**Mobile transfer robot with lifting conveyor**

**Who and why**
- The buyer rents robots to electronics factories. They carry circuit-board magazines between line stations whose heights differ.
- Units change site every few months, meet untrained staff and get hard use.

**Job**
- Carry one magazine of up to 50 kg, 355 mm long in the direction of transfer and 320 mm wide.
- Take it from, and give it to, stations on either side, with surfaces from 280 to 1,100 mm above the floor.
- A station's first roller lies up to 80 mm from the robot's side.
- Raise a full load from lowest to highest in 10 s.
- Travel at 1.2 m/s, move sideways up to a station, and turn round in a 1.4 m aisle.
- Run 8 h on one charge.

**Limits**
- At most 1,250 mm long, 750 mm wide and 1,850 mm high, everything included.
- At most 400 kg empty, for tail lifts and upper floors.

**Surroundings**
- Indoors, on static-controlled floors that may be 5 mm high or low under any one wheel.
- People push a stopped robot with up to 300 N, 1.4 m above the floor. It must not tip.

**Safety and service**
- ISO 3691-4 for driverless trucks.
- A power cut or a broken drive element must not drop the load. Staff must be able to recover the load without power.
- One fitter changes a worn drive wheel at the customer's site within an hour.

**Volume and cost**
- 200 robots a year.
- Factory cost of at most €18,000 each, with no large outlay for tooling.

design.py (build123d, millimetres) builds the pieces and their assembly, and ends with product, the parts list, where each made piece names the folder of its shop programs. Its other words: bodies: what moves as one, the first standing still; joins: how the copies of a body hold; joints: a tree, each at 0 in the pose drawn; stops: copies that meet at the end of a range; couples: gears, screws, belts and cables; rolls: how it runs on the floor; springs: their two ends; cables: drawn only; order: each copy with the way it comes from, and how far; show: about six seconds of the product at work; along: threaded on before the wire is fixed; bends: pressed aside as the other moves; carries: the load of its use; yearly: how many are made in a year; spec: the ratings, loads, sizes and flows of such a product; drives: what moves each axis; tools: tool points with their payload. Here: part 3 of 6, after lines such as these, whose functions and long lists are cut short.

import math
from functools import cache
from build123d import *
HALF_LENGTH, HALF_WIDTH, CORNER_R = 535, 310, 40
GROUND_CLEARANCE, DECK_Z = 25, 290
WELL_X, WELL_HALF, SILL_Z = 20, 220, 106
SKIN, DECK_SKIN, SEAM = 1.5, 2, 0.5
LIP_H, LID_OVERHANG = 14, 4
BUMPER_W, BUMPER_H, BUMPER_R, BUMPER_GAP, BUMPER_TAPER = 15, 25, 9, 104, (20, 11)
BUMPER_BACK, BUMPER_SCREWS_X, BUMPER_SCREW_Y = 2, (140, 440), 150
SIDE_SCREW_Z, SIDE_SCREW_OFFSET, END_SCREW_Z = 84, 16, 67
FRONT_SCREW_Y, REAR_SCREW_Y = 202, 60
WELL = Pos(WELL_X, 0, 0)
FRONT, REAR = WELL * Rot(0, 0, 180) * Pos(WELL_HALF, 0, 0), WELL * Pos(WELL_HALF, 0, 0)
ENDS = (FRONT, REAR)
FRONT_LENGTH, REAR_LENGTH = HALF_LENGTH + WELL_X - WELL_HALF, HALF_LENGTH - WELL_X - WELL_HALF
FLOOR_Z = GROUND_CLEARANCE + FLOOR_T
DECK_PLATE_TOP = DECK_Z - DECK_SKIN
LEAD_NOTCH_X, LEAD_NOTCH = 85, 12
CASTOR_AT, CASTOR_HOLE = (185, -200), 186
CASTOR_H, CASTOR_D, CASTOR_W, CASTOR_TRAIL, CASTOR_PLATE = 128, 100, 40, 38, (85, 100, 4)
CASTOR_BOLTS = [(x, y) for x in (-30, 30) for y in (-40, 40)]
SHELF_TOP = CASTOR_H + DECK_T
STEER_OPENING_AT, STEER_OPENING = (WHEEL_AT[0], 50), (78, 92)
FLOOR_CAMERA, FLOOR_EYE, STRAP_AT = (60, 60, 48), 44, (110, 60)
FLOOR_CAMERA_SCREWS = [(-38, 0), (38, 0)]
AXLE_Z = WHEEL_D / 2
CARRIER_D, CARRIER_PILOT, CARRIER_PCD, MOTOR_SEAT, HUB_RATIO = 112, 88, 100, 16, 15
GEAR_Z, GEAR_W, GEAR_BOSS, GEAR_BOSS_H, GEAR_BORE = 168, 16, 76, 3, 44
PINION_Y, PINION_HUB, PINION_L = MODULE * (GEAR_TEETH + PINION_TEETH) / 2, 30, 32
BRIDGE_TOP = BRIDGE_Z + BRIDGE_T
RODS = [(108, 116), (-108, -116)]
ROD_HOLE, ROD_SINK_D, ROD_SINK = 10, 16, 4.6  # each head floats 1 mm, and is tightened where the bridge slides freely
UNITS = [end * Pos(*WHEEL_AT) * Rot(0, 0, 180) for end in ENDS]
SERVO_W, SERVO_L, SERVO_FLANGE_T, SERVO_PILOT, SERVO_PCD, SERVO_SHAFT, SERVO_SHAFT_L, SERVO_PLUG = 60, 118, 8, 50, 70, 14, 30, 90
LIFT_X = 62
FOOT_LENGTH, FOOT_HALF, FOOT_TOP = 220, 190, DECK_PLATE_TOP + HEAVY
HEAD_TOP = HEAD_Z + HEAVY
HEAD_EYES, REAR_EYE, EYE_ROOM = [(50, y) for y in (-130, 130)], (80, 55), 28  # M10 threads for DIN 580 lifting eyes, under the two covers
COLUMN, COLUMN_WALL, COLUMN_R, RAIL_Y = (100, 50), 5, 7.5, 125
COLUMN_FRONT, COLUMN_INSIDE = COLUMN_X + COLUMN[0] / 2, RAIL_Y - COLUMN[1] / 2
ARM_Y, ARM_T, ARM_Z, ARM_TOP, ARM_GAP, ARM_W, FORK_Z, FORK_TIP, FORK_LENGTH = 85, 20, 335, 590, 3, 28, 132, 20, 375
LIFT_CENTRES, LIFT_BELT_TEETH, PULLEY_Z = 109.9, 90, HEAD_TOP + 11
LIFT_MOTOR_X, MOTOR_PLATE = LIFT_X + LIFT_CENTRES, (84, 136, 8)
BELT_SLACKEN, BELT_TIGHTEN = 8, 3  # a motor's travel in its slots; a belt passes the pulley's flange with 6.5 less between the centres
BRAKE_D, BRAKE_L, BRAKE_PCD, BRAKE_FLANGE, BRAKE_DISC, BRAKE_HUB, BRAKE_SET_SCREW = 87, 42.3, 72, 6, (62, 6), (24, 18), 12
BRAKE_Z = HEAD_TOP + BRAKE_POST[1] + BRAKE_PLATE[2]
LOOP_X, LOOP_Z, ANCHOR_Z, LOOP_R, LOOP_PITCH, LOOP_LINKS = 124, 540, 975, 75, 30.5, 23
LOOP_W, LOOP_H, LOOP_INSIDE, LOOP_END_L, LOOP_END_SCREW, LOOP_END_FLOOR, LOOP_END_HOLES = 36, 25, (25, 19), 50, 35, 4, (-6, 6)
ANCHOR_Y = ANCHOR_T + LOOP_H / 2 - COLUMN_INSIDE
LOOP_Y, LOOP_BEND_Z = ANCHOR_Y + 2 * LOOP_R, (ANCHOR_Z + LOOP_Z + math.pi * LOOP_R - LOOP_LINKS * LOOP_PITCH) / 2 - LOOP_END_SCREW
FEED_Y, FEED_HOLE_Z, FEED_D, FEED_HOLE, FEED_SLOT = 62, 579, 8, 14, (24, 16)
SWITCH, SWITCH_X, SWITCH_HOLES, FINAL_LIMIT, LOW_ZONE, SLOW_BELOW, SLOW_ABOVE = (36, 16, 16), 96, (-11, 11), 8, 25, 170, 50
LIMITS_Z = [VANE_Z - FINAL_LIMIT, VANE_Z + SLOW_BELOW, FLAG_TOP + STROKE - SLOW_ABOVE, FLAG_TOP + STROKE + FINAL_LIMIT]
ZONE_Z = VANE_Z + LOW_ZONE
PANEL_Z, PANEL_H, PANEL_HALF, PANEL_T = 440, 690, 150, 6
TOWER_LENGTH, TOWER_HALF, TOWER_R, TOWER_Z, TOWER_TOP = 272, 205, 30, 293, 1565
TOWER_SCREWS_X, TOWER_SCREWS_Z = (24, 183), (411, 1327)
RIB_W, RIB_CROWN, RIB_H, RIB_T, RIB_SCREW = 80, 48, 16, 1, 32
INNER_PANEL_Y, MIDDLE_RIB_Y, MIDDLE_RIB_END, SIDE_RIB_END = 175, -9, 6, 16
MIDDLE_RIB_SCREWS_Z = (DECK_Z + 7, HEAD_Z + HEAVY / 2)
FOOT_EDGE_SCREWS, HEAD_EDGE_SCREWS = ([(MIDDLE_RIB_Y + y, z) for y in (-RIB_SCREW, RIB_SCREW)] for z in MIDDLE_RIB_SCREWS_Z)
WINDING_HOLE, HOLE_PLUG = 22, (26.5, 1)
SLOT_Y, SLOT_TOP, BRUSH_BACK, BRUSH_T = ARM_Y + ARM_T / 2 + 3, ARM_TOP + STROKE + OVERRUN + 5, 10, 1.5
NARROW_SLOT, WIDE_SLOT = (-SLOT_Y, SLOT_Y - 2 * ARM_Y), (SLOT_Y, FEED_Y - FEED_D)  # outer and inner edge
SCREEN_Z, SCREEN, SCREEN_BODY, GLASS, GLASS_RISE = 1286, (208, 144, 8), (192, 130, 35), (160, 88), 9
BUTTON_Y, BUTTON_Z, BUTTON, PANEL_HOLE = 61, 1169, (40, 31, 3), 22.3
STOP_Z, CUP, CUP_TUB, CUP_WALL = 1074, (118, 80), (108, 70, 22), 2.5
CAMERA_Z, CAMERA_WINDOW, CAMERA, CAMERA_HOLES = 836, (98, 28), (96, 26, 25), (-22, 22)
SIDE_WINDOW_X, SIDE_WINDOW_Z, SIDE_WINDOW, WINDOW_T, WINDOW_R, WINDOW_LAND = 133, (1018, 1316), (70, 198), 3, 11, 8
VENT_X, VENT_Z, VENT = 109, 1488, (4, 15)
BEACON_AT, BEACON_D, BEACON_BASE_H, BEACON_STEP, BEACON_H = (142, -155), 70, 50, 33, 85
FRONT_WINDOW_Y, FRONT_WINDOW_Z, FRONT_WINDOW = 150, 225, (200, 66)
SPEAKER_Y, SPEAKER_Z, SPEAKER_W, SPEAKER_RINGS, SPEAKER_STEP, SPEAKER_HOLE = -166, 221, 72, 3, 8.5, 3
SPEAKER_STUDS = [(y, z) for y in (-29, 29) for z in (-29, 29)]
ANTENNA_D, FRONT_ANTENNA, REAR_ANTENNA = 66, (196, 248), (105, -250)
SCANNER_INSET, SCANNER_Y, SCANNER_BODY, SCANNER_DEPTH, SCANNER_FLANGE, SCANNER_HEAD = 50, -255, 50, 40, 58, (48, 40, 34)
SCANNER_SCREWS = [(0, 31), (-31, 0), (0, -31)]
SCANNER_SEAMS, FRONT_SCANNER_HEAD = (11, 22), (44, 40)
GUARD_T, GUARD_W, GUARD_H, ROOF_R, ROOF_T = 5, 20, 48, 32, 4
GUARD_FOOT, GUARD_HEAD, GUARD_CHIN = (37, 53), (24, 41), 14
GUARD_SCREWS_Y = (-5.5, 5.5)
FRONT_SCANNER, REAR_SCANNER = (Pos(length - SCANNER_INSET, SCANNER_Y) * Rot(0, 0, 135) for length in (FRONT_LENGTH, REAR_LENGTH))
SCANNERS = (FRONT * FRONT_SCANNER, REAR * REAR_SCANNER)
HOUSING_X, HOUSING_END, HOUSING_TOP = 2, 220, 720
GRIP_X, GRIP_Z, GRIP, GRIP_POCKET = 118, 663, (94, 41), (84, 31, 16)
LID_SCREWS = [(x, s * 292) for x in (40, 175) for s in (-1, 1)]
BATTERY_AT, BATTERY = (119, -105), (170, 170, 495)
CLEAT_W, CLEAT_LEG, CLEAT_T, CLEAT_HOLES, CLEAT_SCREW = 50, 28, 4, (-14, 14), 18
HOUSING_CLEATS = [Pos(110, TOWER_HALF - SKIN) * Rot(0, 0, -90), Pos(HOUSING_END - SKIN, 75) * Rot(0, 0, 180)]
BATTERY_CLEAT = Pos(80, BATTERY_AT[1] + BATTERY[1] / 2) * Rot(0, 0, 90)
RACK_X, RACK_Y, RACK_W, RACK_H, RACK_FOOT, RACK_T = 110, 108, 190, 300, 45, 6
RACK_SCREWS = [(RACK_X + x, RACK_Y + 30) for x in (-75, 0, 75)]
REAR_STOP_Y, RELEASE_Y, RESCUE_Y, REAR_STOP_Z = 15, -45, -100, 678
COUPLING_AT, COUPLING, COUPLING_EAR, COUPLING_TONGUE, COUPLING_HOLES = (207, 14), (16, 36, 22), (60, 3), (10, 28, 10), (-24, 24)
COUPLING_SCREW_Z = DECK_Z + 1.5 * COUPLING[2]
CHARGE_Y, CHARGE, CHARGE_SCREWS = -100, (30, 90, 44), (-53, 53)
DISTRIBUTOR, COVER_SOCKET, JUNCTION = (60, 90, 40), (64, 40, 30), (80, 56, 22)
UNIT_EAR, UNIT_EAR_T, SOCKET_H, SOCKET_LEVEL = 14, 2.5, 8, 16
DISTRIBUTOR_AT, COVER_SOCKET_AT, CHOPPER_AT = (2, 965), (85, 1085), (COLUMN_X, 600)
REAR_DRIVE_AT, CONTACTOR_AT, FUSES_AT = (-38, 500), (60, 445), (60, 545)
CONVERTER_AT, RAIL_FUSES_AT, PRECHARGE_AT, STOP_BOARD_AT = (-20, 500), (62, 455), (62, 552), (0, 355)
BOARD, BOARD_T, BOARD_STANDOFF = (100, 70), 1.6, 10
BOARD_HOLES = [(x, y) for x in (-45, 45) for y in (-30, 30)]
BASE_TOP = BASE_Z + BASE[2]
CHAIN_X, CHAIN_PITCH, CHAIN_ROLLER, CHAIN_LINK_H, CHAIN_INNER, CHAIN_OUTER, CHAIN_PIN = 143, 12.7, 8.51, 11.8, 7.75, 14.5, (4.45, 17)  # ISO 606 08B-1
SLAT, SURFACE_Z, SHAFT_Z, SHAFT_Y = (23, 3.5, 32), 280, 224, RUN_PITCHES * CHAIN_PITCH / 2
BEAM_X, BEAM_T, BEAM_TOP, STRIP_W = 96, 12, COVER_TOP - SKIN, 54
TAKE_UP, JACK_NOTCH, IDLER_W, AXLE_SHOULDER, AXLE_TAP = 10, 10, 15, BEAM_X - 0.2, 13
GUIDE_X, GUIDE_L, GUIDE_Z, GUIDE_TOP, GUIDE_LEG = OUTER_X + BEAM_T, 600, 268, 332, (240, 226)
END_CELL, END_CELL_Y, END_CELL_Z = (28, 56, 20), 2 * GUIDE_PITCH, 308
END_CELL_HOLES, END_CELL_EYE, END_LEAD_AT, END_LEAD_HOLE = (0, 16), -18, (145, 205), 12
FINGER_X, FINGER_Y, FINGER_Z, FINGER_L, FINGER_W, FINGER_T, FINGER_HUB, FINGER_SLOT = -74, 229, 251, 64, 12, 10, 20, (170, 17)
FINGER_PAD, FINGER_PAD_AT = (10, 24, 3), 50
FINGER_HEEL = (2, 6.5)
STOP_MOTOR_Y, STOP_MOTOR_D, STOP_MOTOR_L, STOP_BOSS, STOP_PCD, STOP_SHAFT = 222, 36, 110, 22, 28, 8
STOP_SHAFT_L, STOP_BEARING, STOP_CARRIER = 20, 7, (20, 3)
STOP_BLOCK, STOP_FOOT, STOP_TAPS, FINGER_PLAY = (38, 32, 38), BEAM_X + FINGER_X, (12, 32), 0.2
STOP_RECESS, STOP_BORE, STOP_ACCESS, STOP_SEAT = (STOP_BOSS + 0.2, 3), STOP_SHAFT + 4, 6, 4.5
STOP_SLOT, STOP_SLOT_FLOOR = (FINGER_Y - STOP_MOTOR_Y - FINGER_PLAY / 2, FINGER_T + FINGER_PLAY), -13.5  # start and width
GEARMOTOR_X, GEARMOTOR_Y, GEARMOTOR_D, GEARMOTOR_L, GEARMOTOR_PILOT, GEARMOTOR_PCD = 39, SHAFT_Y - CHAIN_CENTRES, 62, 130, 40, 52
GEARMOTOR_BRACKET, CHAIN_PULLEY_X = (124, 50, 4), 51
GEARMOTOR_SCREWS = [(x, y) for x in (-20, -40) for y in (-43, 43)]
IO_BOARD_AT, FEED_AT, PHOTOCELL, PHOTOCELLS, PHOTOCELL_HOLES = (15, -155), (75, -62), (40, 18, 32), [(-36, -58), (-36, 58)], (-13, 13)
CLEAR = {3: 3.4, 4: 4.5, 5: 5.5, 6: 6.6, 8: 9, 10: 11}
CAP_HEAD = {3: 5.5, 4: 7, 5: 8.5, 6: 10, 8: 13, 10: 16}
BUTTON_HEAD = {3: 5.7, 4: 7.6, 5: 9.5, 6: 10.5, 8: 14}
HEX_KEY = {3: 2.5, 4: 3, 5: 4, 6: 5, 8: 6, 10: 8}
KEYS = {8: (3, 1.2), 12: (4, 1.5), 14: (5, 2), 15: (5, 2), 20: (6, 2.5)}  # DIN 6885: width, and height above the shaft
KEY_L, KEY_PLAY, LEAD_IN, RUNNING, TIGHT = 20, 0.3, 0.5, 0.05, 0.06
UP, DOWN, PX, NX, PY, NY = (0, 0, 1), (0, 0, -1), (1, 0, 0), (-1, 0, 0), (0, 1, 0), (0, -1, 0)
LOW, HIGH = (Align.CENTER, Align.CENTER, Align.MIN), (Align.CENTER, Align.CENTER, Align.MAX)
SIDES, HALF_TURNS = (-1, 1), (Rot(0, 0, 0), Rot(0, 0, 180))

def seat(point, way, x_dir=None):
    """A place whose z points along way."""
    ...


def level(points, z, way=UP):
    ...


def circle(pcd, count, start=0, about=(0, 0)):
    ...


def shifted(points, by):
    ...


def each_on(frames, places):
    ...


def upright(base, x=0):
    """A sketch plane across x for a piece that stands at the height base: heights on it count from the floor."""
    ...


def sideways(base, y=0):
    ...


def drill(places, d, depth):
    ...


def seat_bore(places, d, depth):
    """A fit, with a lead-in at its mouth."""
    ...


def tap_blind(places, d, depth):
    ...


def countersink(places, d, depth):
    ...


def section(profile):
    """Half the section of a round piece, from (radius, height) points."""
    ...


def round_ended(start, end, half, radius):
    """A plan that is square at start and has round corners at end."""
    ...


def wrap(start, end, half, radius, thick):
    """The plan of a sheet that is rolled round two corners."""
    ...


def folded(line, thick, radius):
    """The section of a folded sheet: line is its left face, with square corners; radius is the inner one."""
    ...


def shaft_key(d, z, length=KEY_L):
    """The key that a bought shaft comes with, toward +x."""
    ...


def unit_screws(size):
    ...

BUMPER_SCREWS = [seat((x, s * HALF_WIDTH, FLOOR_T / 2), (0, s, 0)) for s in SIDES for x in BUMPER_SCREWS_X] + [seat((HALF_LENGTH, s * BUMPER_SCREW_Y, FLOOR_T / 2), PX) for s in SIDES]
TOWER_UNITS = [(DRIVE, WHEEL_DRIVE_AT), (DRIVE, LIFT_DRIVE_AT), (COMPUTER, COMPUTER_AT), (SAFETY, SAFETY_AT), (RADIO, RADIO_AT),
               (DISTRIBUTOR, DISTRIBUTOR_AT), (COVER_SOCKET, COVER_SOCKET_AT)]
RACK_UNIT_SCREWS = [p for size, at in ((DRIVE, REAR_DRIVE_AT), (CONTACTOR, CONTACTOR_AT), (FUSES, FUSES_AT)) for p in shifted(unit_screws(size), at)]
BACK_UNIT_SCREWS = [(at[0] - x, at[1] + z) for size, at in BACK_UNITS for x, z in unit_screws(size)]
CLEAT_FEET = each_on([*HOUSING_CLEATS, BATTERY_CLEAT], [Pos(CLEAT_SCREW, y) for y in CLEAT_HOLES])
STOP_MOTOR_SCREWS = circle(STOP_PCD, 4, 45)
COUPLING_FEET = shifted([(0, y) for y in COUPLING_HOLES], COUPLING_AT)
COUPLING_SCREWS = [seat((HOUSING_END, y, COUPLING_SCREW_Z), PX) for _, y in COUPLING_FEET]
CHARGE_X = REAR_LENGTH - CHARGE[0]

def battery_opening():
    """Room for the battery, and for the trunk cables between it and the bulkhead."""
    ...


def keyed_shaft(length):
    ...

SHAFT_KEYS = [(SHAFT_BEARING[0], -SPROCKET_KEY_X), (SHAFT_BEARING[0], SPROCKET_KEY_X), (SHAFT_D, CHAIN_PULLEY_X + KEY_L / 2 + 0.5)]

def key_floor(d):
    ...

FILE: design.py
def make_stop_block():
    """The motor's face seats on z = 0. The two cheeks take the load's knock from the finger to the left beam, past the motor's shaft."""
    length, height, width = STOP_BLOCK
    with BuildPart() as block:
        with Locations((-STOP_FOOT, 0, 0)):
            Box(length, height, width, align=(Align.MIN, Align.CENTER, Align.MIN))
        with Locations((STOP_SLOT_FLOOR, 0, STOP_SLOT[0])):
            Box(length, height, STOP_SLOT[1], align=(Align.MIN, Align.CENTER, Align.MIN), mode=Mode.SUBTRACT)
        drill([seat((0, 0, 0), DOWN)], *STOP_RECESS)
        drill([seat((0, 0, 0), DOWN)], STOP_BORE, width)
        drill(level(STOP_MOTOR_SCREWS, width), CLEAR[3], width)
        drill(level(STOP_MOTOR_SCREWS, width), STOP_ACCESS, width - STOP_SEAT)
        through, blind = (seat((-STOP_FOOT, 0, z), NX) for z in STOP_TAPS)
        drill([through], 6, STOP_FOOT + STOP_SLOT_FLOOR)
        tap_blind([blind], 6, 10)
    return block.part


def make_stop_motor():
    with BuildPart() as motor:
        Cylinder(STOP_MOTOR_D / 2, STOP_MOTOR_L - 14, align=HIGH)
        chamfer(motor.edges().filter_by(GeomType.CIRCLE), 0.4)
        Cylinder(16, STOP_MOTOR_L, align=HIGH)  # encoder
        Cylinder(STOP_BOSS / 2, 2.5, align=LOW)
        drill(level(STOP_MOTOR_SCREWS, 0), 3, 7)
        drill([Pos(0, 0, 2.5)], STOP_SHAFT + 0.2, 2.5 + STOP_BEARING)
        drill([Pos(0, 0, -STOP_BEARING)], STOP_CARRIER[0] + 0.2, STOP_CARRIER[1] + 0.2)
    return motor.part


def make_stop_shaft():
    """The gear motor's output, with the planet carrier that keeps it in behind its bearing."""
    with BuildPart() as shaft:
        with Locations((0, 0, -STOP_BEARING - 0.1)):
            Cylinder(STOP_SHAFT / 2, STOP_SHAFT_L + STOP_BEARING + 0.1, align=LOW)
            Cylinder(STOP_CARRIER[0] / 2, STOP_CARRIER[1], align=HIGH)
        shaft_key(STOP_SHAFT, FINGER_Y - STOP_MOTOR_Y + FINGER_T / 2, FINGER_T + 2)
    return shaft.part


FINGER_BORE, FINGER_KEYWAY = STOP_SHAFT + KEY_PLAY, (KEYS[STOP_SHAFT][0] + RUNNING, STOP_SHAFT / 2 + KEYS[STOP_SHAFT][1] + KEY_PLAY)


def make_stop_finger():
    """Slides and rocks on the motor's key, so it leans on the block's cheeks and the shaft carries torque only.

    Upright, its heel stands against the floor of the block's slot; the motor finds its zero there."""
    low, high = FINGER_HEEL
    with BuildPart() as finger:
        with BuildSketch() as outline:
            Circle(FINGER_HUB / 2)
            Polygon((0, 0), (0, high), (STOP_SLOT_FLOOR, high), (STOP_SLOT_FLOOR, low), (-FINGER_HUB / 4, -FINGER_HUB / 4), align=None)
            Rectangle(FINGER_W, FINGER_L, align=(Align.CENTER, Align.MIN))
            fillet(outline.vertices().group_by(Axis.Y)[-1], 2)
        extrude(amount=FINGER_T)
        Hole(FINGER_BORE / 2)
        Box(*FINGER_KEYWAY, FINGER_T, align=(Align.CENTER, Align.MIN, Align.MIN), mode=Mode.SUBTRACT)
    return finger.part


def make_finger_pad():
    with BuildPart() as pad:
        Box(*FINGER_PAD, align=LOW)
        fillet(pad.edges().filter_by(Axis.Z), 2)
    return pad.part


def make_gearmotor_bracket():
    """The gearmotor's face seats on x = 0; the slots in its foot tension the belt."""
    width, foot, thick = GEARMOTOR_BRACKET
    axis = SHAFT_Z - BASE_TOP
    with BuildPart() as bracket:
        with BuildSketch(Plane.XZ):
            add(folded([(thick, axis + GEARMOTOR_D / 2), (thick, 0), (-foot, 0)], thick, thick))
        extrude(amount=width / 2, both=True)
        with BuildSketch():
            with Locations(*shifted(GEARMOTOR_SCREWS, (0, (BELT_TIGHTEN - BELT_SLACKEN) / 2))):
                SlotCenterToCenter(BELT_SLACKEN + BELT_TIGHTEN, CLEAR[5], rotation=90)
        extrude(amount=thick, mode=Mode.SUBTRACT)
        drill([seat((0, 0, axis), NX)], GEARMOTOR_PILOT + 0.3, thick)
        drill([seat((0, y, axis + z), NX) for y, z in circle(GEARMOTOR_PCD, 4, 45)], CLEAR[5], thick)
    return bracket.part


def make_gearmotor():
    with BuildPart() as motor:
        Cylinder(GEARMOTOR_D / 2, 65, align=HIGH)
        with BuildSketch(Plane.XY.offset(-65)):
            RectangleRounded(57, 57, 8)
        extrude(amount=65 - GEARMOTOR_L)
        Cylinder(GEARMOTOR_PILOT / 2, 4, align=LOW)
        drill(level(circle(GEARMOTOR_PCD, 4, 45), 0), 5, 10)
        drill([Pos(0, 0, 4)], SERVO_SHAFT + 0.2, 34.2)
    return motor.part


def make_gearmotor_shaft():
    return keyed_shaft(CHAIN_PULLEY_X - GEARMOTOR_X + KEY_L + 2.5)


def make_photocell():
    with BuildPart() as cell:
        Box(*PHOTOCELL, align=LOW)
        Cylinder(6, PHOTOCELL[2] + 3, align=LOW)
        drill(level([(x, 0) for x in PHOTOCELL_HOLES], 0, DOWN), 4, 8)
    return cell.part


def make_end_photocell():
    """Screwed to a guide's outer face, z = 0; it looks across the deck through the last window, just outside the finger."""
    with BuildPart() as cell:
        Box(*END_CELL, align=LOW)
        chamfer(cell.edges().group_by(Axis.Z)[-1], 1.5)
        drill(level([(0, END_CELL_EYE)], 0, DOWN), 14, 1)
        drill(level([(0, y) for y in END_CELL_HOLES], END_CELL[2]), CLEAR[4], END_CELL[2])
    return cell.part


def make_board():
    with BuildPart() as board:
        with BuildSketch():
            Rectangle(*BOARD)
        extrude(amount=BOARD_T)
        drill(level(BOARD_HOLES, BOARD_T), 3.2, BOARD_T)
    return board.part


def make_stop_board():
    return make_board()


def make_conveyor_board():
    return make_board()


# ================================================================ skin
def skirt(length, top, screw_y):
    with BuildPart() as sheet:
        extrude(wrap(SEAM, length, HALF_WIDTH, CORNER_R, SKIN), top - FLOOR_Z)
        drill([seat((SIDE_SCREW_OFFSET, s * HALF_WIDTH, SIDE_SCREW_Z - FLOOR_Z), (0, s, 0)) for s in SIDES], CLEAR[8], SKIN)
        drill([seat((length, s * screw_y, END_SCREW_Z - FLOOR_Z), PX) for s in SIDES], CLEAR[8], SKIN)
    return sheet.part

def make_front_skirt():
    with BuildPart() as sheet:
        add(skirt(FRONT_LENGTH, DECK_PLATE_TOP, FRONT_SCREW_Y))
        with BuildSketch(upright(FLOOR_Z, FRONT_LENGTH)):
            with Locations((FRONT_WINDOW_Y, FRONT_WINDOW_Z)):
                RectangleRounded(*(v - 2 * WINDOW_LAND for v in FRONT_WINDOW), 4)
            with Locations((SPEAKER_Y, SPEAKER_Z)):
                Circle(SPEAKER_HOLE / 2)
                for ring in range(1, SPEAKER_RINGS + 1):
                    with PolarLocations(ring * SPEAKER_STEP, 6 * ring):
                        Circle(SPEAKER_HOLE / 2)
        extrude(amount=-SKIN, mode=Mode.SUBTRACT)
    return sheet.part


def make_rear_skirt():
    with BuildPart() as sheet:
        add(skirt(REAR_LENGTH, DECK_Z - LIP_H - SKIN, REAR_SCREW_Y))
        with Locations((REAR_LENGTH, CHARGE_Y, SHELF_TOP + CHARGE[2] / 2 - FLOOR_Z)):
            Box(4 * SKIN, CHARGE[1] + 3, CHARGE[2] + 3, mode=Mode.SUBTRACT)
    return sheet.part


def make_sill():
    with BuildPart() as sill:
        Box(2 * (WELL_HALF - SEAM), SKIN, SILL_Z - FLOOR_Z, align=(Align.CENTER, Align.MIN, Align.MIN))
        with Locations(*[(s * LEAD_NOTCH_X, 0, 0) for s in SIDES]):
            Box(LEAD_NOTCH, 4 * SKIN, 16, mode=Mode.SUBTRACT)  # for the bumpers' leads
        drill([seat((s * (WELL_HALF - SIDE_SCREW_OFFSET), 0, SIDE_SCREW_Z - FLOOR_Z), NY) for s in SIDES], CLEAR[8], SKIN)
    return sill.part


def deck_holes(scanner, antenna):
    drill([scanner * Pos(0, 0, DECK_SKIN)], SCANNER_BODY + 2, DECK_SKIN)
    drill(each_on([scanner], level(SCANNER_SCREWS, DECK_SKIN)), CLEAR[4], DECK_SKIN)
    drill(level([antenna], DECK_SKIN), 14, DECK_SKIN)


def make_front_deck():
    with BuildPart() as sheet:
        with BuildSketch():
            add(round_ended(SEAM, FRONT_LENGTH, HALF_WIDTH, CORNER_R))
            add(round_ended(0, TOWER_LENGTH - 1, TOWER_HALF - 1, TOWER_R), mode=Mode.SUBTRACT)
        extrude(amount=DECK_SKIN)
        deck_holes(FRONT_SCANNER, FRONT_ANTENNA)
    return sheet.part


def make_rear_lid():
    with BuildPart() as lid:
        with BuildSketch(Plane.XZ):
            add(folded([(-LID_OVERHANG, DECK_SKIN - LIP_H), (-LID_OVERHANG, DECK_SKIN), (REAR_LENGTH, DECK_SKIN)], DECK_SKIN, DECK_SKIN))
        extrude(amount=HALF_WIDTH, both=True)
        fillet(lid.edges().filter_by(Axis.Z).group_by(Axis.X)[-1], CORNER_R)
        with BuildSketch():
            add(battery_opening())
            with Locations(STEER_OPENING_AT):
                RectangleRounded(*STEER_OPENING, 6)
        extrude(amount=DECK_SKIN, mode=Mode.SUBTRACT)
        deck_holes(REAR_SCANNER, REAR_ANTENNA)
        drill(level(LID_SCREWS + RACK_SCREWS, DECK_SKIN) + each_on([Pos(0, 0, DECK_SKIN)], CLEAT_FEET), CLEAR[5], DECK_SKIN)
        drill(level([REAR_EYE], DECK_SKIN), EYE_ROOM, DECK_SKIN)
        drill(level(COUPLING_FEET, DECK_SKIN), CLEAR[4], DECK_SKIN)
    return lid.part


def make_lid_rim():
    with BuildPart() as rim:
        extrude(wrap(0, REAR_LENGTH, HALF_WIDTH, CORNER_R, DECK_SKIN), LIP_H - DECK_SKIN)
    return rim.part


def make_bumper():
    """A rubber switch edge round one half of the vehicle; its steel back is screwed to the floor plate through pockets under its nose."""
    with BuildPart() as edge:
        extrude(round_ended(BUMPER_GAP / 2, HALF_LENGTH + BUMPER_W, HALF_WIDTH + BUMPER_W, CORNER_R + BUMPER_W), BUMPER_H)
        fillet([e for e in edge.edges().filter_by(Axis.Z, reverse=True) if e.center().X > BUMPER_GAP], BUMPER_R)
        extrude(round_ended(0, HALF_LENGTH, HALF_WIDTH, CORNER_R), BUMPER_H, mode=Mode.SUBTRACT)
        (length, depth), outside = BUMPER_TAPER, HALF_WIDTH + BUMPER_W
        with BuildSketch():
            Polygon((BUMPER_GAP / 2, outside - depth), (BUMPER_GAP / 2 + length, outside), (BUMPER_GAP / 2, outside), align=None)
            mirror(about=Plane.XZ)
        extrude(amount=BUMPER_H, dir=UP, mode=Mode.SUBTRACT)
        noses = each_on(BUMPER_SCREWS, [Pos(0, 0, BUMPER_W)])
        drill(noses, CLEAR[4], BUMPER_W)
        drill(noses, BUTTON_HEAD[4] + 1, BUMPER_W - BUMPER_BACK)
    return edge.part


def make_tower_shell():
    with BuildPart() as shell:
        extrude(wrap(0, TOWER_LENGTH, TOWER_HALF, TOWER_R, SKIN), TOWER_TOP - SKIN - TOWER_Z)
        with BuildSketch(upright(TOWER_Z, TOWER_LENGTH)):
            with Locations((0, SCREEN_Z)):
                Rectangle(SCREEN_BODY[0] + 1, SCREEN_BODY[1] + 1)
            with Locations(*[(s * BUTTON_Y, BUTTON_Z) for s in SIDES]):
                Circle(PANEL_HOLE / 2)
            with Locations((0, STOP_Z)):
                RectangleRounded(CUP_TUB[0] + 0.4, CUP_TUB[1] + 0.4, 5)
            with Locations((0, CAMERA_Z)):
                Rectangle(*CAMERA_WINDOW)
        extrude(amount=-SKIN, mode=Mode.SUBTRACT)
        with BuildSketch(sideways(TOWER_Z)):
            with Locations(*[(SIDE_WINDOW_X, z) for z in SIDE_WINDOW_Z]):
                RectangleRounded(*(v - 2 * WINDOW_LAND for v in SIDE_WINDOW), 4)
            with Locations(*[(x, z) for x in TOWER_SCREWS_X for z in TOWER_SCREWS_Z]):
                Circle(CLEAR[8] / 2)
            with Locations((VENT_X, VENT_Z)):
                SlotOverall(VENT[1], VENT[0], rotation=90)
        extrude(amount=TOWER_HALF, both=True, mode=Mode.SUBTRACT)
    return shell.part


def make_tower_cap():
    with BuildPart() as cap:
        extrude(round_ended(0, TOWER_LENGTH, TOWER_HALF, TOWER_R), SKIN)
        drill(level([BEACON_AT], SKIN), PANEL_HOLE, SKIN)
        drill(level([(LIFT_X, 0)], SKIN), WINDING_HOLE, SKIN)  # a socket wrench reaches the ball screw's hexagon
    return cap.part


def make_hole_plug():
    (head, thick), r = HOLE_PLUG, WINDING_HOLE / 2
    with BuildPart() as plug:
        revolve(section([(0, 0), (r - 1.2, 0), (r - 1.2, -6), (r - 0.5, -6), (r + 0.4, -SKIN - 0.1), (r - 0.1, -SKIN - 0.1), (r - 0.1, 0),
                         (head / 2, 0), (head / 2 - 1, thick), (0, thick)]), Axis.Z)
    return plug.part


INNER_PANEL_SCREWS = [(s * INNER_PANEL_Y, z) for s in SIDES for z in TOWER_SCREWS_Z] + FOOT_EDGE_SCREWS + HEAD_EDGE_SCREWS


def make_inner_panel():
    """Closes the tower toward the well; one slot is wider, for the carriage's cable"""
    bottom = DECK_Z + SEAM
    with BuildPart() as panel:
        Box(SKIN, 2 * (TOWER_HALF - SKIN - SEAM), TOWER_TOP - SKIN - SEAM - bottom, align=(Align.MIN, Align.CENTER, Align.MIN))
        with BuildSketch(upright(bottom)):
            for outer, inner in (NARROW_SLOT, WIDE_SLOT):
                with Locations(((outer + inner) / 2, 0)):
                    RectangleRounded(abs(outer - inner), 2 * SLOT_TOP, 5)
        extrude(amount=SKIN, mode=Mode.SUBTRACT)
        drill([seat((0, y, z - bottom), NX) for y, z in INNER_PANEL_SCREWS], CLEAR[5], SKIN)
    return panel.part


def rib(screws_z, end, screws_y):
    """A hat section whose brims are spot welded to the inner panel, x = 0, and screwed with it to the mast; z = 0 is its middle"""
    half, crown, reach = RIB_W / 2, RIB_CROWN / 2 - RIB_T, (screws_z[1] - screws_z[0]) / 2
    with BuildPart() as hat:
        with BuildSketch():
            add(folded([(0, half), (0, crown), (RIB_T - RIB_H, crown), (RIB_T - RIB_H, -crown), (0, -crown), (0, -half)], RIB_T, RIB_T))
        extrude(amount=reach + end, both=True)
        drill([seat((0, y, s * reach), PX) for y in screws_y for s in SIDES], CLEAR[5], RIB_T)
    return hat.part


def make_middle_rib():
    return rib(MIDDLE_RIB_SCREWS_Z, MIDDLE_RIB_END, (-RIB_SCREW, RIB_SCREW))


def make_side_rib():
    return rib(TOWER_SCREWS_Z, SIDE_RIB_END, (RIB_SCREW,))


def make_slot_brush(outer, inner):
    """Its back is bonded beside a slot; the bristles are parted where arm and cable pass"""
    back = inner - math.copysign(BRUSH_BACK, outer)
    with BuildPart() as brush:
        with BuildSketch(upright(FOOT_TOP)):
            with Locations(((outer + back) / 2, FOOT_TOP)):
                Rectangle(abs(outer - back), SLOT_TOP - FOOT_TOP, align=(Align.CENTER, Align.MIN))
            with Locations((outer, (ARM_Z + ARM_TOP) / 2)):
                Rectangle(2 * (SLOT_Y - ARM_Y + ARM_T / 2 + SEAM), ARM_TOP - ARM_Z + 2 * SEAM, mode=Mode.SUBTRACT)
            with Locations((ARM_Y, FEED_HOLE_Z)):
                RectangleRounded(2 * (ARM_Y - FEED_Y) + FEED_SLOT[1], FEED_SLOT[0], 6, mode=Mode.SUBTRACT)
        extrude(amount=-BRUSH_T)
    return brush.part


def make_housing_shell():
    with BuildPart() as shell:
        extrude(wrap(HOUSING_X + SKIN, HOUSING_END, TOWER_HALF, TOWER_R, SKIN), HOUSING_TOP - SKIN - DECK_Z)
        with Locations((GRIP_X, 0, GRIP_Z - DECK_Z)):
            Box(GRIP_POCKET[0] + 0.4, 2 * TOWER_HALF, GRIP_POCKET[1] + 0.4, mode=Mode.SUBTRACT)
        drill([seat((HOUSING_END, y, REAR_STOP_Z - DECK_Z), PX) for y in (REAR_STOP_Y, RELEASE_Y, RESCUE_Y)], PANEL_HOLE, SKIN)
        drill(each_on([Pos(0, 0, -DECK_Z)], COUPLING_SCREWS), CLEAR[4], SKIN)
        drill(each_on(HOUSING_CLEATS, [seat((-SKIN, y, CLEAT_SCREW), NX) for y in CLEAT_HOLES]), CLEAR[4], SKIN)
    return shell.part


def make_housing_wall():
    with BuildPart() as wall:
        with Locations((HOUSING_X, 0, 0)):
            Box(SKIN, 2 * TOWER_HALF, HOUSING_TOP - SKIN - DECK_Z, align=(Align.MIN, Align.CENTER, Align.MIN))
    return wall.part


def make_housing_cap():
    with BuildPart() as cap:
        extrude(round_ended(HOUSING_X, HOUSING_END, TOWER_HALF, TOWER_R), SKIN)
    return cap.part


def cleat(upright_hole):
    with BuildPart() as angle:
        with BuildSketch(Plane.XZ):
            add(folded([(CLEAT_LEG, 0), (0, 0), (0, CLEAT_LEG)], CLEAT_T, CLEAT_T))
        extrude(amount=CLEAT_W / 2, both=True)
        drill(level([(CLEAT_SCREW, y) for y in CLEAT_HOLES], CLEAT_T), CLEAR[5], CLEAT_T)
        drill([seat((0, y, CLEAT_SCREW), NX) for y in CLEAT_HOLES], upright_hole, CLEAT_T)
    return angle.part


def make_housing_cleat():
    return cleat(4)


def make_battery_cleat():
    return cleat(CLEAR[5])


def make_rack():
    """Carries the power units in the rear housing; its face toward the battery lies on y = 0."""
    with BuildPart() as rack:
        with BuildSketch(Plane.YZ):
            add(folded([(RACK_FOOT, 0), (0, 0), (0, RACK_H)], RACK_T, RACK_T))
        extrude(amount=RACK_W / 2, both=True)
        drill(level(shifted(RACK_SCREWS, (-RACK_X, -RACK_Y)), RACK_T), CLEAR[5], RACK_T)
        drill([seat((x, 0, z - DECK_Z), NY) for x, z in RACK_UNIT_SCREWS + BACK_UNIT_SCREWS], 4, RACK_T)
        drill([seat((x, 0, z - DECK_Z), NY) for x, z in shifted(BOARD_HOLES, STOP_BOARD_AT)], 3, RACK_T)
    return rack.part


def window(size):
    with BuildPart() as pane:
        with BuildSketch():
            RectangleRounded(*size, WINDOW_R)
        extrude(amount=WINDOW_T)
    return pane.part


def make_side_window():
    return window(SIDE_WINDOW)


def make_front_window():
    return window(FRONT_WINDOW)


def barbs(half, length, z):
    """Two catches on the long walls of a snap-in piece, which close behind the sheet."""
    for turn in HALF_TURNS:
        with BuildSketch(Plane(turn * Plane.YZ.location), mode=Mode.PRIVATE) as barb:
            Polygon((half - 0.5, z), (half + 0.8, z), (half, z - 5), (half - 0.5, z - 5), align=None)
        extrude(barb.sketch, length / 2, both=True)


def make_stop_cup():
    width, height, depth = CUP_TUB
    with BuildPart() as cup:
        with BuildSketch():
            RectangleRounded(*CUP, 9)
        extrude(amount=CUP_WALL)
        with BuildSketch():
            RectangleRounded(width, height, 5)
        extrude(amount=-depth)
        barbs(height / 2, 16, -SKIN - 0.1)
        with BuildSketch(Plane.XY.offset(CUP_WALL)):
            RectangleRounded(width - 2 * CUP_WALL, height - 2 * CUP_WALL, 4)
        extrude(amount=-depth, mode=Mode.SUBTRACT)
        Hole(PANEL_HOLE / 2)
    return cup.part


def make_grip():
    width, height, depth = GRIP_POCKET
    with BuildPart() as grip:
        Box(*GRIP, 2, align=LOW)
        Box(width, height, depth, align=HIGH)
        barbs(height / 2, 16, -SKIN - 0.1)
        with Locations((0, 0, 2)):
            Box(width - 3, height - 3, depth + 0.5, align=HIGH, mode=Mode.SUBTRACT)
    return grip.part


CLAMP_HOLES = [(-50, 0), (50, 0)]


def make_screen_clamp():
    """Screwed to the screen's back; its two legs press on the shell."""
    half, depth = SCREEN_BODY[0] / 2 + 6, SCREEN_BODY[2]
    with BuildPart() as clamp:
        with BuildSketch(Plane.XZ):
            add(folded([(half, -SKIN), (half, -depth - DECK_SKIN), (-half, -depth - DECK_SKIN), (-half, -SKIN)], DECK_SKIN, DECK_SKIN))
        extrude(amount=30, both=True)
        drill(level(CLAMP_HOLES, -depth), CLEAR[4], DECK_SKIN)
    return clamp.part


def make_junction():
    """Gathers the leads of the tower's cover; its ears share the screen clamp's screws."""
    with BuildPart() as junction:
        Box(2 * CLAMP_HOLES[1][0] + UNIT_EAR, UNIT_EAR, UNIT_EAR_T, align=LOW)
        Box(*JUNCTION, align=LOW)
        drill(level(CLAMP_HOLES, UNIT_EAR_T), CLEAR[4], UNIT_EAR_T)
    return junction.part


def make_guard_foot():
    with BuildPart() as foot:
        with BuildSketch():
            RectangleRounded(SCANNER_FLANGE, SCANNER_FLANGE, 8, rotation=45)
            with Locations((GUARD_FOOT[1] / 2, 0)):
                Rectangle(GUARD_FOOT[1], GUARD_W + 12)
        extrude(amount=GUARD_T)
        drill([Pos(0, 0, GUARD_T)], SCANNER_BODY + 0.4, GUARD_T)
        drill(level(SCANNER_SCREWS, GUARD_T), CLEAR[4], GUARD_T)
        countersink(level([(sum(GUARD_FOOT) / 2, y) for y in GUARD_SCREWS_Y], 0, DOWN), 4, GUARD_T)
    return foot.part


def make_guard_post():
    (toe, heel), (nose, back) = GUARD_FOOT, GUARD_HEAD
    with BuildPart() as post:
        with BuildSketch(Plane.XZ):
            Polygon((toe, 0), (heel, 0), (heel, 10), (back, GUARD_H), (nose, GUARD_H), (nose, GUARD_H - GUARD_CHIN), (toe - 4, GUARD_H - GUARD_CHIN), align=None)
        extrude(amount=GUARD_W / 2, both=True)
        tap_blind(level([(sum(GUARD_FOOT) / 2, y) for y in GUARD_SCREWS_Y], 0, DOWN), 4, 9)
        tap_blind(level([(sum(GUARD_HEAD) / 2, y) for y in GUARD_SCREWS_Y], GUARD_H), 4, 8)
    return post.part


def make_guard_roof():
    with BuildPart() as roof:
        with BuildSketch():
            Circle(ROOF_R)
            Polygon((8, -ROOF_R + 1.1), (GUARD_HEAD[1], -GUARD_W / 2 - 4), (GUARD_HEAD[1], GUARD_W / 2 + 4), (8, ROOF_R - 1.1), align=None)
        extrude(amount=ROOF_T)
        drill(level([(sum(GUARD_HEAD) / 2, y) for y in GUARD_SCREWS_Y], ROOF_T), CLEAR[4], ROOF_T)
    return roof.part


# ================================================================ bought controls and sensors: the panel's face is z = 0
def scanner_base():
    with BuildPart() as base:
        with BuildSketch():
            RectangleRounded(SCANNER_FLANGE - 2, SCANNER_FLANGE - 2, 5, rotation=45)
            with Locations((SCANNER_FLANGE / 2, 0)):
                Rectangle(SCANNER_FLANGE, SCANNER_FLANGE, align=(Align.MIN, Align.CENTER), mode=Mode.SUBTRACT)
        extrude(amount=2)
        Cylinder(SCANNER_BODY / 2, SCANNER_DEPTH, align=HIGH)
        drill(level(SCANNER_SCREWS, 2), CLEAR[4], 2)
    return base.part


def make_scanner():
    """The rear one: a tapered head, whose window lies between two seams."""
    foot, top, height = SCANNER_HEAD
    with BuildPart() as scanner:
        Cone(foot / 2, top / 2, height, align=LOW)
        chamfer(scanner.edges().sort_by(Axis.Z)[-1], 3)
        for z in SCANNER_SEAMS:
            with Locations((0, 0, z)):
                Torus((foot + (top - foot) * z / height) / 2, 0.6, mode=Mode.SUBTRACT)
        add(scanner_base())
    return scanner.part


def make_front_scanner():
    """An upright head with a square back."""
    width, height = FRONT_SCANNER_HEAD
    with BuildPart() as scanner:
        with BuildSketch():
            Circle(width / 2)
            with Locations((width / 4 + 1, 0)):
                RectangleRounded(width / 2 - 2, width, 3)
        extrude(amount=height)
        with Locations((0, 0, height)):
            Cylinder(width / 2 - 5, 1, align=LOW)  # cap
        add(scanner_base())
    return scanner.part


def make_screen():
    with BuildPart() as screen:
        with BuildSketch():
            RectangleRounded(*SCREEN[:2], 3)
        extrude(amount=SCREEN[2])
        chamfer(screen.edges().group_by(Axis.Z)[-1], 1)
        Box(*SCREEN_BODY, align=HIGH)
        with Locations((0, GLASS_RISE, SCREEN[2])):
            Box(*GLASS, 2, align=HIGH, mode=Mode.SUBTRACT)
        drill(level(CLAMP_HOLES, -SCREEN_BODY[2], DOWN), 4, 8)
    return screen.part


def make_screen_glass():
    with BuildPart() as glass:
        Box(*GLASS, 1.5, align=LOW)
    return glass.part


def make_button():
    with BuildPart() as button:
        Box(*BUTTON, align=LOW)
        Box(BUTTON[0] - 8, BUTTON[1] - 8, BUTTON[2] + 1, align=LOW)
        Cylinder(11, 14, align=HIGH)
        Cylinder(9, 32, align=HIGH)
    return button.part


def make_stop_button():
    with BuildPart() as body:
        Cylinder(14.75, 11, align=LOW)
        Cylinder(11, 14, align=HIGH)
        Box(14, 16, 44, align=HIGH)  # two opening contacts
        drill([Pos(0, 0, 11)], 18.2, 7)
    return body.part


def make_stop_head():
    with BuildPart() as head:
        with Locations((0, 0, 39)):
            Cylinder(20, 23, align=HIGH)
        fillet(head.edges().sort_by(Axis.Z)[-1], 4)
        with Locations((0, 0, 9)):
            Cylinder(9, 10, align=LOW)
    return head.part


def make_rescue_socket():
    with BuildPart() as body:
        Cylinder(14, 3, align=LOW)
        Cylinder(12, 12, align=LOW)  # screw cap
        chamfer(body.edges().sort_by(Axis.Z)[-1], 1)
        Cylinder(11, 14, align=HIGH)
        Cylinder(9, 30, align=HIGH)
    return body.part


def make_housing_socket():
    """Stands on the rear lid, mouth up."""
    (depth, _, height), (length, thick), (tongue_x, tongue_y, tongue_z) = COUPLING, COUPLING_EAR, COUPLING_TONGUE
    with BuildPart() as body:
        Box(*COUPLING, align=LOW)
        Box(depth, length, thick, align=LOW)
        with Locations((0, 0, height)):
            Box(tongue_x + 0.4, tongue_y + 0.4, tongue_z + 1, align=HIGH, mode=Mode.SUBTRACT)
        chamfer(body.faces().sort_by(Axis.Z)[-1].inner_wires()[0].edges(), 1)
        drill(level([(0, y) for y in COUPLING_HOLES], thick), CLEAR[4], thick)
    return body.part


PLUG_BACK = HOUSING_END - SKIN - COUPLING_AT[0]
PLUG_TAPS = [seat((PLUG_BACK, y, COUPLING_SCREW_Z - DECK_Z), PX) for y in COUPLING_HOLES]


def make_housing_plug():
    """Screwed to the housing's rear wall; its floating tongue finds the socket as the housing is lowered. z = 0 is the lid."""
    depth, _, height = COUPLING
    with BuildPart() as body:
        with Locations((PLUG_BACK, 0, height + SEAM)):
            Box(PLUG_BACK + depth / 2, COUPLING_EAR[0], height, align=(Align.MAX, Align.CENTER, Align.MIN))
        with Locations((0, 0, height + SEAM)):
            Box(*COUPLING_TONGUE, align=HIGH)
        chamfer(body.edges().group_by(Axis.Z)[0], 1.5)
        drill(PLUG_TAPS, 4, 8)
    return body.part


def make_panel_nut():
    with BuildPart() as nut:
        with BuildSketch():
            RegularPolygon(13, 6, major_radius=False)
            Circle(11, mode=Mode.SUBTRACT)
        extrude(amount=2.5)
    return nut.part


def make_camera():
    width, height, depth = CAMERA
    with BuildPart() as camera:
        Box(width, height, depth - 1.5, align=LOW)
        drill(level([(x, 0) for x in CAMERA_HOLES], 0, DOWN), 4, 8)
    return camera.part


def make_camera_face():
    with BuildPart() as face:
        with BuildSketch():
            SlotOverall(CAMERA[0] - 12, CAMERA[1] - 6)
            with GridLocations(18, 1, 4, 1):
                Circle(5, mode=Mode.SUBTRACT)
        extrude(amount=1.5)
    return face.part


def make_beacon_base():
    r = BEACON_D / 2
    with BuildPart() as base:
        revolve(section([(0, -14), (11, -14), (11, 0), (r - 4.5, 0), (r - 2.5, BEACON_STEP), (r, BEACON_STEP), (r, BEACON_BASE_H), (0, BEACON_BASE_H)]), Axis.Z)
        fillet(base.edges().filter_by(GeomType.CIRCLE).filter_by_position(Axis.Z, 0, 0).sort_by(SortBy.RADIUS)[-1], 3)
    return base.part


def make_beacon_lens():
    with BuildPart() as lens:
        Cone(BEACON_D / 2 - 5, BEACON_D / 2 - 7, BEACON_H - BEACON_BASE_H, align=LOW)
        fillet(lens.edges().sort_by(Axis.Z)[-1], 4)
        drill([seat((0, 0, 0), DOWN)], BEACON_D - 20, BEACON_H - BEACON_BASE_H - 4)
    return lens.part


def make_antenna():
    with BuildPart() as disc:
        Cylinder(ANTENNA_D / 2, 4, align=LOW)
        chamfer(disc.edges().sort_by(Axis.Z)[-1], 1.5)
        drill([Pos(0, 0, 4)], ANTENNA_D - 16, 0.6)
        Cylinder(6, 16, align=HIGH)
    return disc.part


def make_strip(width, length):
    with BuildPart() as strip:
        Box(width, length, 1.4, align=HIGH)
    return strip.part


def make_speaker():
    with BuildPart() as speaker:
        with BuildSketch():
            RectangleRounded(SPEAKER_W, SPEAKER_W, 7)
        extrude(amount=2)
        Cone(31, 18, 18, align=LOW)
        Cylinder(20, 32, align=LOW)
        Cone(28, 8, 12, align=LOW, mode=Mode.SUBTRACT)
        drill(level(SPEAKER_STUDS, 2), CLEAR[4], 2)
    return speaker.part


def make_weld_stud():
    with BuildPart() as stud:
        Cylinder(2.75, 1, align=LOW)
        Cylinder(2, 10, align=LOW)
    return stud.part


@cache
def make_unit(size, fins=0):
    """A closed electrical unit with two ears, and a row of sockets above and below."""
    width, height, depth = size
    with BuildPart() as unit:
        Box(width, height + 2 * UNIT_EAR, UNIT_EAR_T, align=LOW)
        Box(*size, align=LOW)
        with Locations((0, 0, SOCKET_LEVEL)):
            Box(width - 28, height + 2 * SOCKET_H, 16)
        if fins:
            with Locations((0, 0, depth)), GridLocations(width / (fins + 1), 1, fins, 1):
                Box(width / (2 * fins + 2), height, 8, align=HIGH, mode=Mode.SUBTRACT)
        drill(level(unit_screws(size), UNIT_EAR_T), CLEAR[4], UNIT_EAR_T)
    return unit.part


BATTERY_TAPS = [seat((BATTERY_CLEAT.position.X - BATTERY_AT[0] + x, BATTERY[1] / 2, DECK_Z + CLEAT_SCREW - SHELF_TOP), PY) for x in CLEAT_HOLES]


def make_battery():
    with BuildPart() as battery:
        Box(*BATTERY, align=LOW)
        fillet(battery.edges().filter_by(Axis.Z), 6)
        with Locations((0, 0, BATTERY[2])):
            Box(110, 60, 28, align=HIGH, mode=Mode.SUBTRACT)
            Box(110, 16, 10, align=HIGH)  # handle
        drill(BATTERY_TAPS, 5, 10)
    return battery.part


def make_charge_pad():
    """Its dovetail is moulded into the block, whose face lies on x = 0."""
    with BuildPart() as pad:
        with BuildSketch(Plane.XZ):
            Polygon((3, -6), (3, 6), (0, 6), (0, 3), (-6, 6), (-6, -6), (0, -3), (0, -6), align=None)
        extrude(amount=CHARGE[1] / 2 - 7, both=True)
    return pad.part


MINUS_PAD, PLUS_PAD = (Pos(CHARGE[0], 0, CHARGE[2] * k / 4) for k in (1, 3))


def make_charge_block():
    depth, width, height = CHARGE
    with BuildPart() as block:
        Box(depth, width, height, align=(Align.MIN, Align.CENTER, Align.MIN))
        Box(14, 2 * CHARGE_SCREWS[1] + 14, 8, align=(Align.MIN, Align.CENTER, Align.MIN))
        drill(level([(6, y) for y in CHARGE_SCREWS], 8), CLEAR[5], 8)
        with Locations(MINUS_PAD, PLUS_PAD):
            add(make_charge_pad(), mode=Mode.SUBTRACT)
    return block.part


def make_floor_camera():
    with BuildPart() as camera:
        Box(*FLOOR_CAMERA, align=LOW)
        Box(2 * FLOOR_CAMERA_SCREWS[1][0] + 16, 30, 4, align=LOW)
        Cylinder(FLOOR_EYE / 2 - 1, 6, align=HIGH)
        drill(level(FLOOR_CAMERA_SCREWS, 4), CLEAR[6], 4)
    return camera.part


def make_static_strap():
    with BuildPart() as strap:
        with BuildSketch(Plane.XZ):
            add(folded([(-12, 0), (25, 0), (25, -GROUND_CLEARANCE)], 2, 6))
        extrude(amount=12, both=True)
        drill([Pos(0, 0, 0)], CLEAR[6], 2)
    return strap.part


# ================================================================ standard parts
def socket(size, top, depth):
    with BuildSketch(Plane.XY.offset(top), mode=Mode.PRIVATE) as hexagon:
        RegularPolygon(size / 2, 6, major_radius=False)
    extrude(hexagon.sketch, -depth, mode=Mode.SUBTRACT)


def shank(d, length):
    tip = min(0.12 * d, 0.6)
    return [(0, -length), (d / 2 - tip, -length), (d / 2, tip - length)]


@cache
def make_screw(size):
    standard, d, length = size.split(" M")[0], *(int(v) for v in size.split(" M")[1].split("x"))
    with BuildPart() as screw:
        if standard == "ISO4762":
            r = CAP_HEAD[d] / 2
            revolve(section([*shank(d, length), (d / 2, 0), (r, 0), (r, 0.9 * d), (r - 0.08 * d, d), (0, d)]), Axis.Z)
            socket(HEX_KEY[d], d, 0.55 * d)
        elif standard == "ISO7380":
            r, h = BUTTON_HEAD[d] / 2, 0.55 * d
            with BuildSketch(Plane.XZ):
                with BuildLine():
                    Polyline((0.4 * r, h), (0, h), *shank(d, length), (d / 2, 0), (r, 0), (r, 0.15 * h))
                    ThreePointArc((r, 0.15 * h), (0.76 * r, 0.68 * h), (0.4 * r, h))
                make_face()
            revolve(axis=Axis.Z)
            socket(0.62 * d, h, 0.35 * d)
        elif standard == "ISO10642":
            revolve(section([*shank(d, length), (d / 2, -0.62 * d), (1.12 * d, 0), (0, 0)]), Axis.Z)
            socket(0.62 * d, 0, 0.44 * d)
        else:
            revolve(section([*shank(d, length), (d / 2, 0), (0, 0)]), Axis.Z)
            socket(d / 2, 0, 0.39 * length)
    return screw.part


@cache
def make_dowel(d, length):
    with BuildPart() as dowel:
        Cylinder(d / 2, length, align=LOW)
        chamfer(dowel.edges().filter_by(GeomType.CIRCLE), d / 10)
    return dowel.part


def make_ring(bore, outside, width):
    with BuildPart() as ring:
        Cylinder(outside / 2, width, align=LOW)
        Hole(bore / 2)
    return ring.part


def make_inner_ring(bore, outside, width):
    with BuildPart() as ring:
        Cylinder(outside / 2, width, align=LOW)
        seat_bore([seat((0, 0, 0), DOWN), Pos(0, 0, width)], bore, width / 2)
    return ring.part


def make_outer_ring(inner, outside, width):
    with BuildPart() as ring:
        Cylinder(outside / 2, width, align=LOW)
        chamfer(ring.edges().filter_by(GeomType.CIRCLE), LEAD_IN)
        Hole(inner / 2 + 0.05)
        drill([seat((0, 0, 0), DOWN), Pos(0, 0, width)], outside - 5.5, 0.3)
    return ring.part


def make_grommet(bore, hole, sheet):
    """Pushed in from above, until its bead springs out under the sheet."""
    with BuildPart() as grommet:
        with Locations((0, 0, sheet)):
            Cylinder(hole / 2 + 3, 2, align=LOW)
        Cone(hole / 2 - 0.5, hole / 2 + 0.7, 2, align=HIGH)
        Cylinder(hole / 2, sheet, align=LOW)
        Hole(bore / 2)
    return grommet.part


def make_key(width):
    with BuildPart() as key:
        with BuildSketch():
            SlotOverall(KEY_L, width)
        extrude(amount=width)
    return key.part


def make_nut():
    with BuildPart() as nut:
        with BuildSketch():
            RegularPolygon(3.5, 6, major_radius=False)
            Circle(2, mode=Mode.SUBTRACT)
        extrude(amount=3.2)
    return nut.part


@cache
def make_standoff():
    with BuildPart() as standoff:
        with BuildSketch():
            RegularPolygon(2.75, 6, major_radius=False)
        extrude(amount=BOARD_STANDOFF)
        Cylinder(1.5, 6, align=HIGH)
        drill([Pos(0, 0, BOARD_STANDOFF)], 3, 6)
    return standoff.part


# ================================================================ where the pieces sit
def toward(frame, way):
    return tuple(round(v, 6) + 0.0 for v in (frame * Pos(*way)).position - frame.position)


def spot(frame, *point):
    return tuple(round(v, 3) + 0.0 for v in (frame * Pos(*point)).position)


def facing(x, points, way=PX):
    """Places on an upright face across x; their own y points up."""
    return [seat((x, y, z), way, PY if way == PX else NY) for y, z in points]


def flanking(y, points):
    """Places on both flanks at -y and +y; their own y points up."""
    return [seat((x, s * y, z), (0, s, 0), (-s, 0, 0)) for s in SIDES for x, z in points]


WELL_TURNS = [WELL * turn for turn in HALF_TURNS]
AXLES = [unit * seat((0, 0, AXLE_Z), PY, UP) for unit in UNITS]
WHEEL_MOTORS = [unit * seat((0, MOTOR_SEAT, AXLE_Z), NY, UP) for unit in UNITS]
WHEELS = [unit * seat((0, 0, AXLE_Z), PY, PX) for unit in UNITS]
STEER_MOTORS = [unit * seat((0, PINION_Y, BRIDGE_TOP), DOWN, PY) for unit in UNITS]
PINIONS = [unit * seat((0, PINION_Y, GEAR_Z - 1), UP, PY) for unit in UNITS]
CASTORS = [Pos(*spot(end, *CASTOR_AT, CASTOR_H)) for end in ENDS]
LIFT_AXIS, LIFT_MOTOR = FRONT * Pos(LIFT_X, 0), FRONT * Pos(LIFT_MOTOR_X, 0, HEAD_TOP)
LARGE_PULLEY_AT, LIFT_PULLEY_AT = LIFT_AXIS * Pos(0, 0, PULLEY_Z), FRONT * Pos(LIFT_MOTOR_X, 0, PULLEY_Z)
LARGE_HUB, SMALL_HUB = 38, 36
BRAKE_AT, BRAKE_HUB_AT = (LIFT_AXIS * Pos(0, 0, BRAKE_Z + z) for z in (0, BRAKE_FLANGE))
CHAIN_ENDS = [FRONT * Pos(LOOP_X, y, z - LOOP_END_SCREW) * turn for y, z, turn in zip((ANCHOR_Y, LOOP_Y), (ANCHOR_Z, LOOP_Z), HALF_TURNS)]
CHAIN_END_SCREWS = [seat((x, LOOP_END_FLOOR - LOOP_H / 2, LOOP_END_SCREW), PY) for x in LOOP_END_HOLES]
RAILS = [FRONT * Pos(LIFT_X, s * RAIL_Y) for s in SIDES]

*LIMITS, ZONE_SWITCH = SWITCHES = [FRONT * seat((SWITCH_X, COLUMN_INSIDE, z), NY, PX) for z in (*LIMITS_Z, ZONE_Z)]
SIDE_RIBS = [FRONT * seat((0, s * (INNER_PANEL_Y - RIB_SCREW), sum(TOWER_SCREWS_Z) / 2), (0, 0, s), PX) for s in SIDES]
PANEL_FACE = COLUMN_FRONT + PANEL_T
ON_PANEL = {at: FRONT * facing(PANEL_FACE, [at])[0] for _, at in TOWER_UNITS}
ON_RACK = {at: REAR * seat((RACK_X + at[0], RACK_Y, at[1]), NY, PX) for at in (REAR_DRIVE_AT, CONTACTOR_AT, FUSES_AT)}
BEHIND_RACK = {at: REAR * seat((RACK_X + at[0], RACK_Y + RACK_T, at[1]), PY, NX) for at in (CONVERTER_AT, RAIL_FUSES_AT, PRECHARGE_AT, STOP_BOARD_AT)}
ON_COLUMN = FRONT * seat((CHOPPER_AT[0], -RAIL_Y - COLUMN[1] / 2, CHOPPER_AT[1]), NY, PX)
BOARD_SEATS = [BEHIND_RACK[STOP_BOARD_AT], WELL * Pos(*IO_BOARD_AT, BASE_TOP)]
SCREEN_AT, CUP_AT, *BUTTONS = each_on([FRONT], facing(TOWER_LENGTH, [(0, SCREEN_Z), (0, STOP_Z), (-BUTTON_Y, BUTTON_Z), (BUTTON_Y, BUTTON_Z)]))
STOP_BUTTONS = [CUP_AT * Pos(0, 0, CUP_WALL - CUP_TUB[2]), REAR * facing(HOUSING_END, [(REAR_STOP_Y, REAR_STOP_Z)])[0]]
BEACON = FRONT * Pos(*BEACON_AT, TOWER_TOP)
RELEASE_AT, RESCUE_AT = each_on([REAR], facing(HOUSING_END, [(y, REAR_STOP_Z) for y in (RELEASE_Y, RESCUE_Y)]))
JUNCTION_AT = FRONT * facing(TOWER_LENGTH - SCREEN_BODY[2] - DECK_SKIN, [(0, SCREEN_Z)], NX)[0]
NUT_H = 2.5
PANEL_NUTS = [CUP_AT * Pos(0, 0, -CUP_TUB[2] - NUT_H), *each_on([STOP_BUTTONS[1], *BUTTONS, BEACON, RELEASE_AT, RESCUE_AT], [Pos(0, 0, -SKIN - NUT_H)])]
CAMERA_AT = FRONT * facing(TOWER_LENGTH - SEAM - CAMERA[2], [(0, CAMERA_Z)])[0]
SIDE_WINDOWS = each_on([FRONT], flanking(TOWER_HALF, [(SIDE_WINDOW_X, z) for z in SIDE_WINDOW_Z]))
FRONT_WINDOW_AT = FRONT * facing(FRONT_LENGTH, [(FRONT_WINDOW_Y, FRONT_WINDOW_Z)])[0]
SPEAKER_AT = FRONT * facing(FRONT_LENGTH - SKIN, [(SPEAKER_Y, SPEAKER_Z)], NX)[0]
LAMP_STRIP = (24, 160)
CHARGE_AT = REAR * Pos(CHARGE_X, CHARGE_Y, SHELF_TOP)
DRIVE_SHAFT_AT, IDLER_AXLE_AT = WELL * seat((0, SHAFT_Y, SHAFT_Z), PX, UP), WELL * seat((0, -SHAFT_Y, SHAFT_Z), PX, NY)
DRIVE_ENDS, IDLER_ENDS = ([WELL * seat((0, y, SHAFT_Z), (s, 0, 0), UP) for s in SIDES] for y in (SHAFT_Y, -SHAFT_Y))
SPROCKETS = [end * seat((0, 0, CHAIN_X), DOWN, PX) for end in DRIVE_ENDS]
GEARMOTOR_AT = WELL * seat((GEARMOTOR_X, GEARMOTOR_Y, SHAFT_Z), PX, PY)
MOTOR_PULLEY_AT, SHAFT_PULLEY_AT = GEARMOTOR_AT * Pos(0, 0, CHAIN_PULLEY_X - GEARMOTOR_X), DRIVE_SHAFT_AT * Pos(0, 0, CHAIN_PULLEY_X)
KEYS_AT = [DRIVE_SHAFT_AT * seat((key_floor(d), 0, z), PX, UP) for d, z in SHAFT_KEYS]
STOP_AXES, STOP_SHAFTS = ([WELL * seat((FINGER_X, s * STOP_MOTOR_Y, FINGER_Z), (0, s, 0), way) for s in SIDES] for way in (PX, UP))
FINGERS = [WELL * seat((FINGER_X, s * (FINGER_Y + FINGER_T / 2) + FINGER_T / 2, FINGER_Z), NY, PX) for s in SIDES]
FINGER_PADS = [at * Pos(0, FINGER_PAD_AT, z) for at, z in zip(FINGERS, (-FINGER_PAD[2], FINGER_T))]
END_CELLS = each_on([WELL], facing(-GUIDE_X - BEAM_T, [(s * END_CELL_Y, END_CELL_Z) for s in SIDES], NX))
IDLER_FACE, WASHER_T = CHAIN_X + IDLER_W / 2, 1.6
GUARDS = [scanner * Pos(0, 0, DECK_Z) for scanner in SCANNERS]
GUARD_FEET, GUARD_HEADS = ([(sum(span) / 2, y) for y in GUARD_SCREWS_Y] for span in (GUARD_FOOT, GUARD_HEAD))


def on_key(hub, z, d, length):
    """The place of a set screw whose tip bears on the key of a shaft of diameter d."""
    return hub * seat((d / 2 + KEYS[d][1] + length, 0, z), PX)


def skirt_screws(end, length, screw_y):
    return each_on([end], flanking(HALF_WIDTH, [(SIDE_SCREW_OFFSET, SIDE_SCREW_Z)]) + facing(length, [(s * screw_y, END_SCREW_Z) for s in SIDES]))


# Screws in the wheel units, lift and conveyor go in with medium-strength threadlocker.
SCREWS = {
    "Castor screw": ("ISO4762 M8x12", each_on(CASTORS, level(CASTOR_BOLTS, -CASTOR_PLATE[2], DOWN))),
    "Floor camera screw": ("ISO4762 M6x12", each_on([WELL], level(FLOOR_CAMERA_SCREWS, FLOOR_Z + 4))),
    "Strap screw": ("ISO7380 M6x10", each_on([WELL], level([STRAP_AT], GROUND_CLEARANCE - 2, DOWN))),
    "Rod foot screw": ("ISO10642 M8x25", each_on(UNITS, level(RODS, GROUND_CLEARANCE, DOWN))),
    "Rod head screw": ("ISO7380 M8x20", each_on(UNITS, level(RODS, DECK_PLATE_TOP - ROD_SINK))),
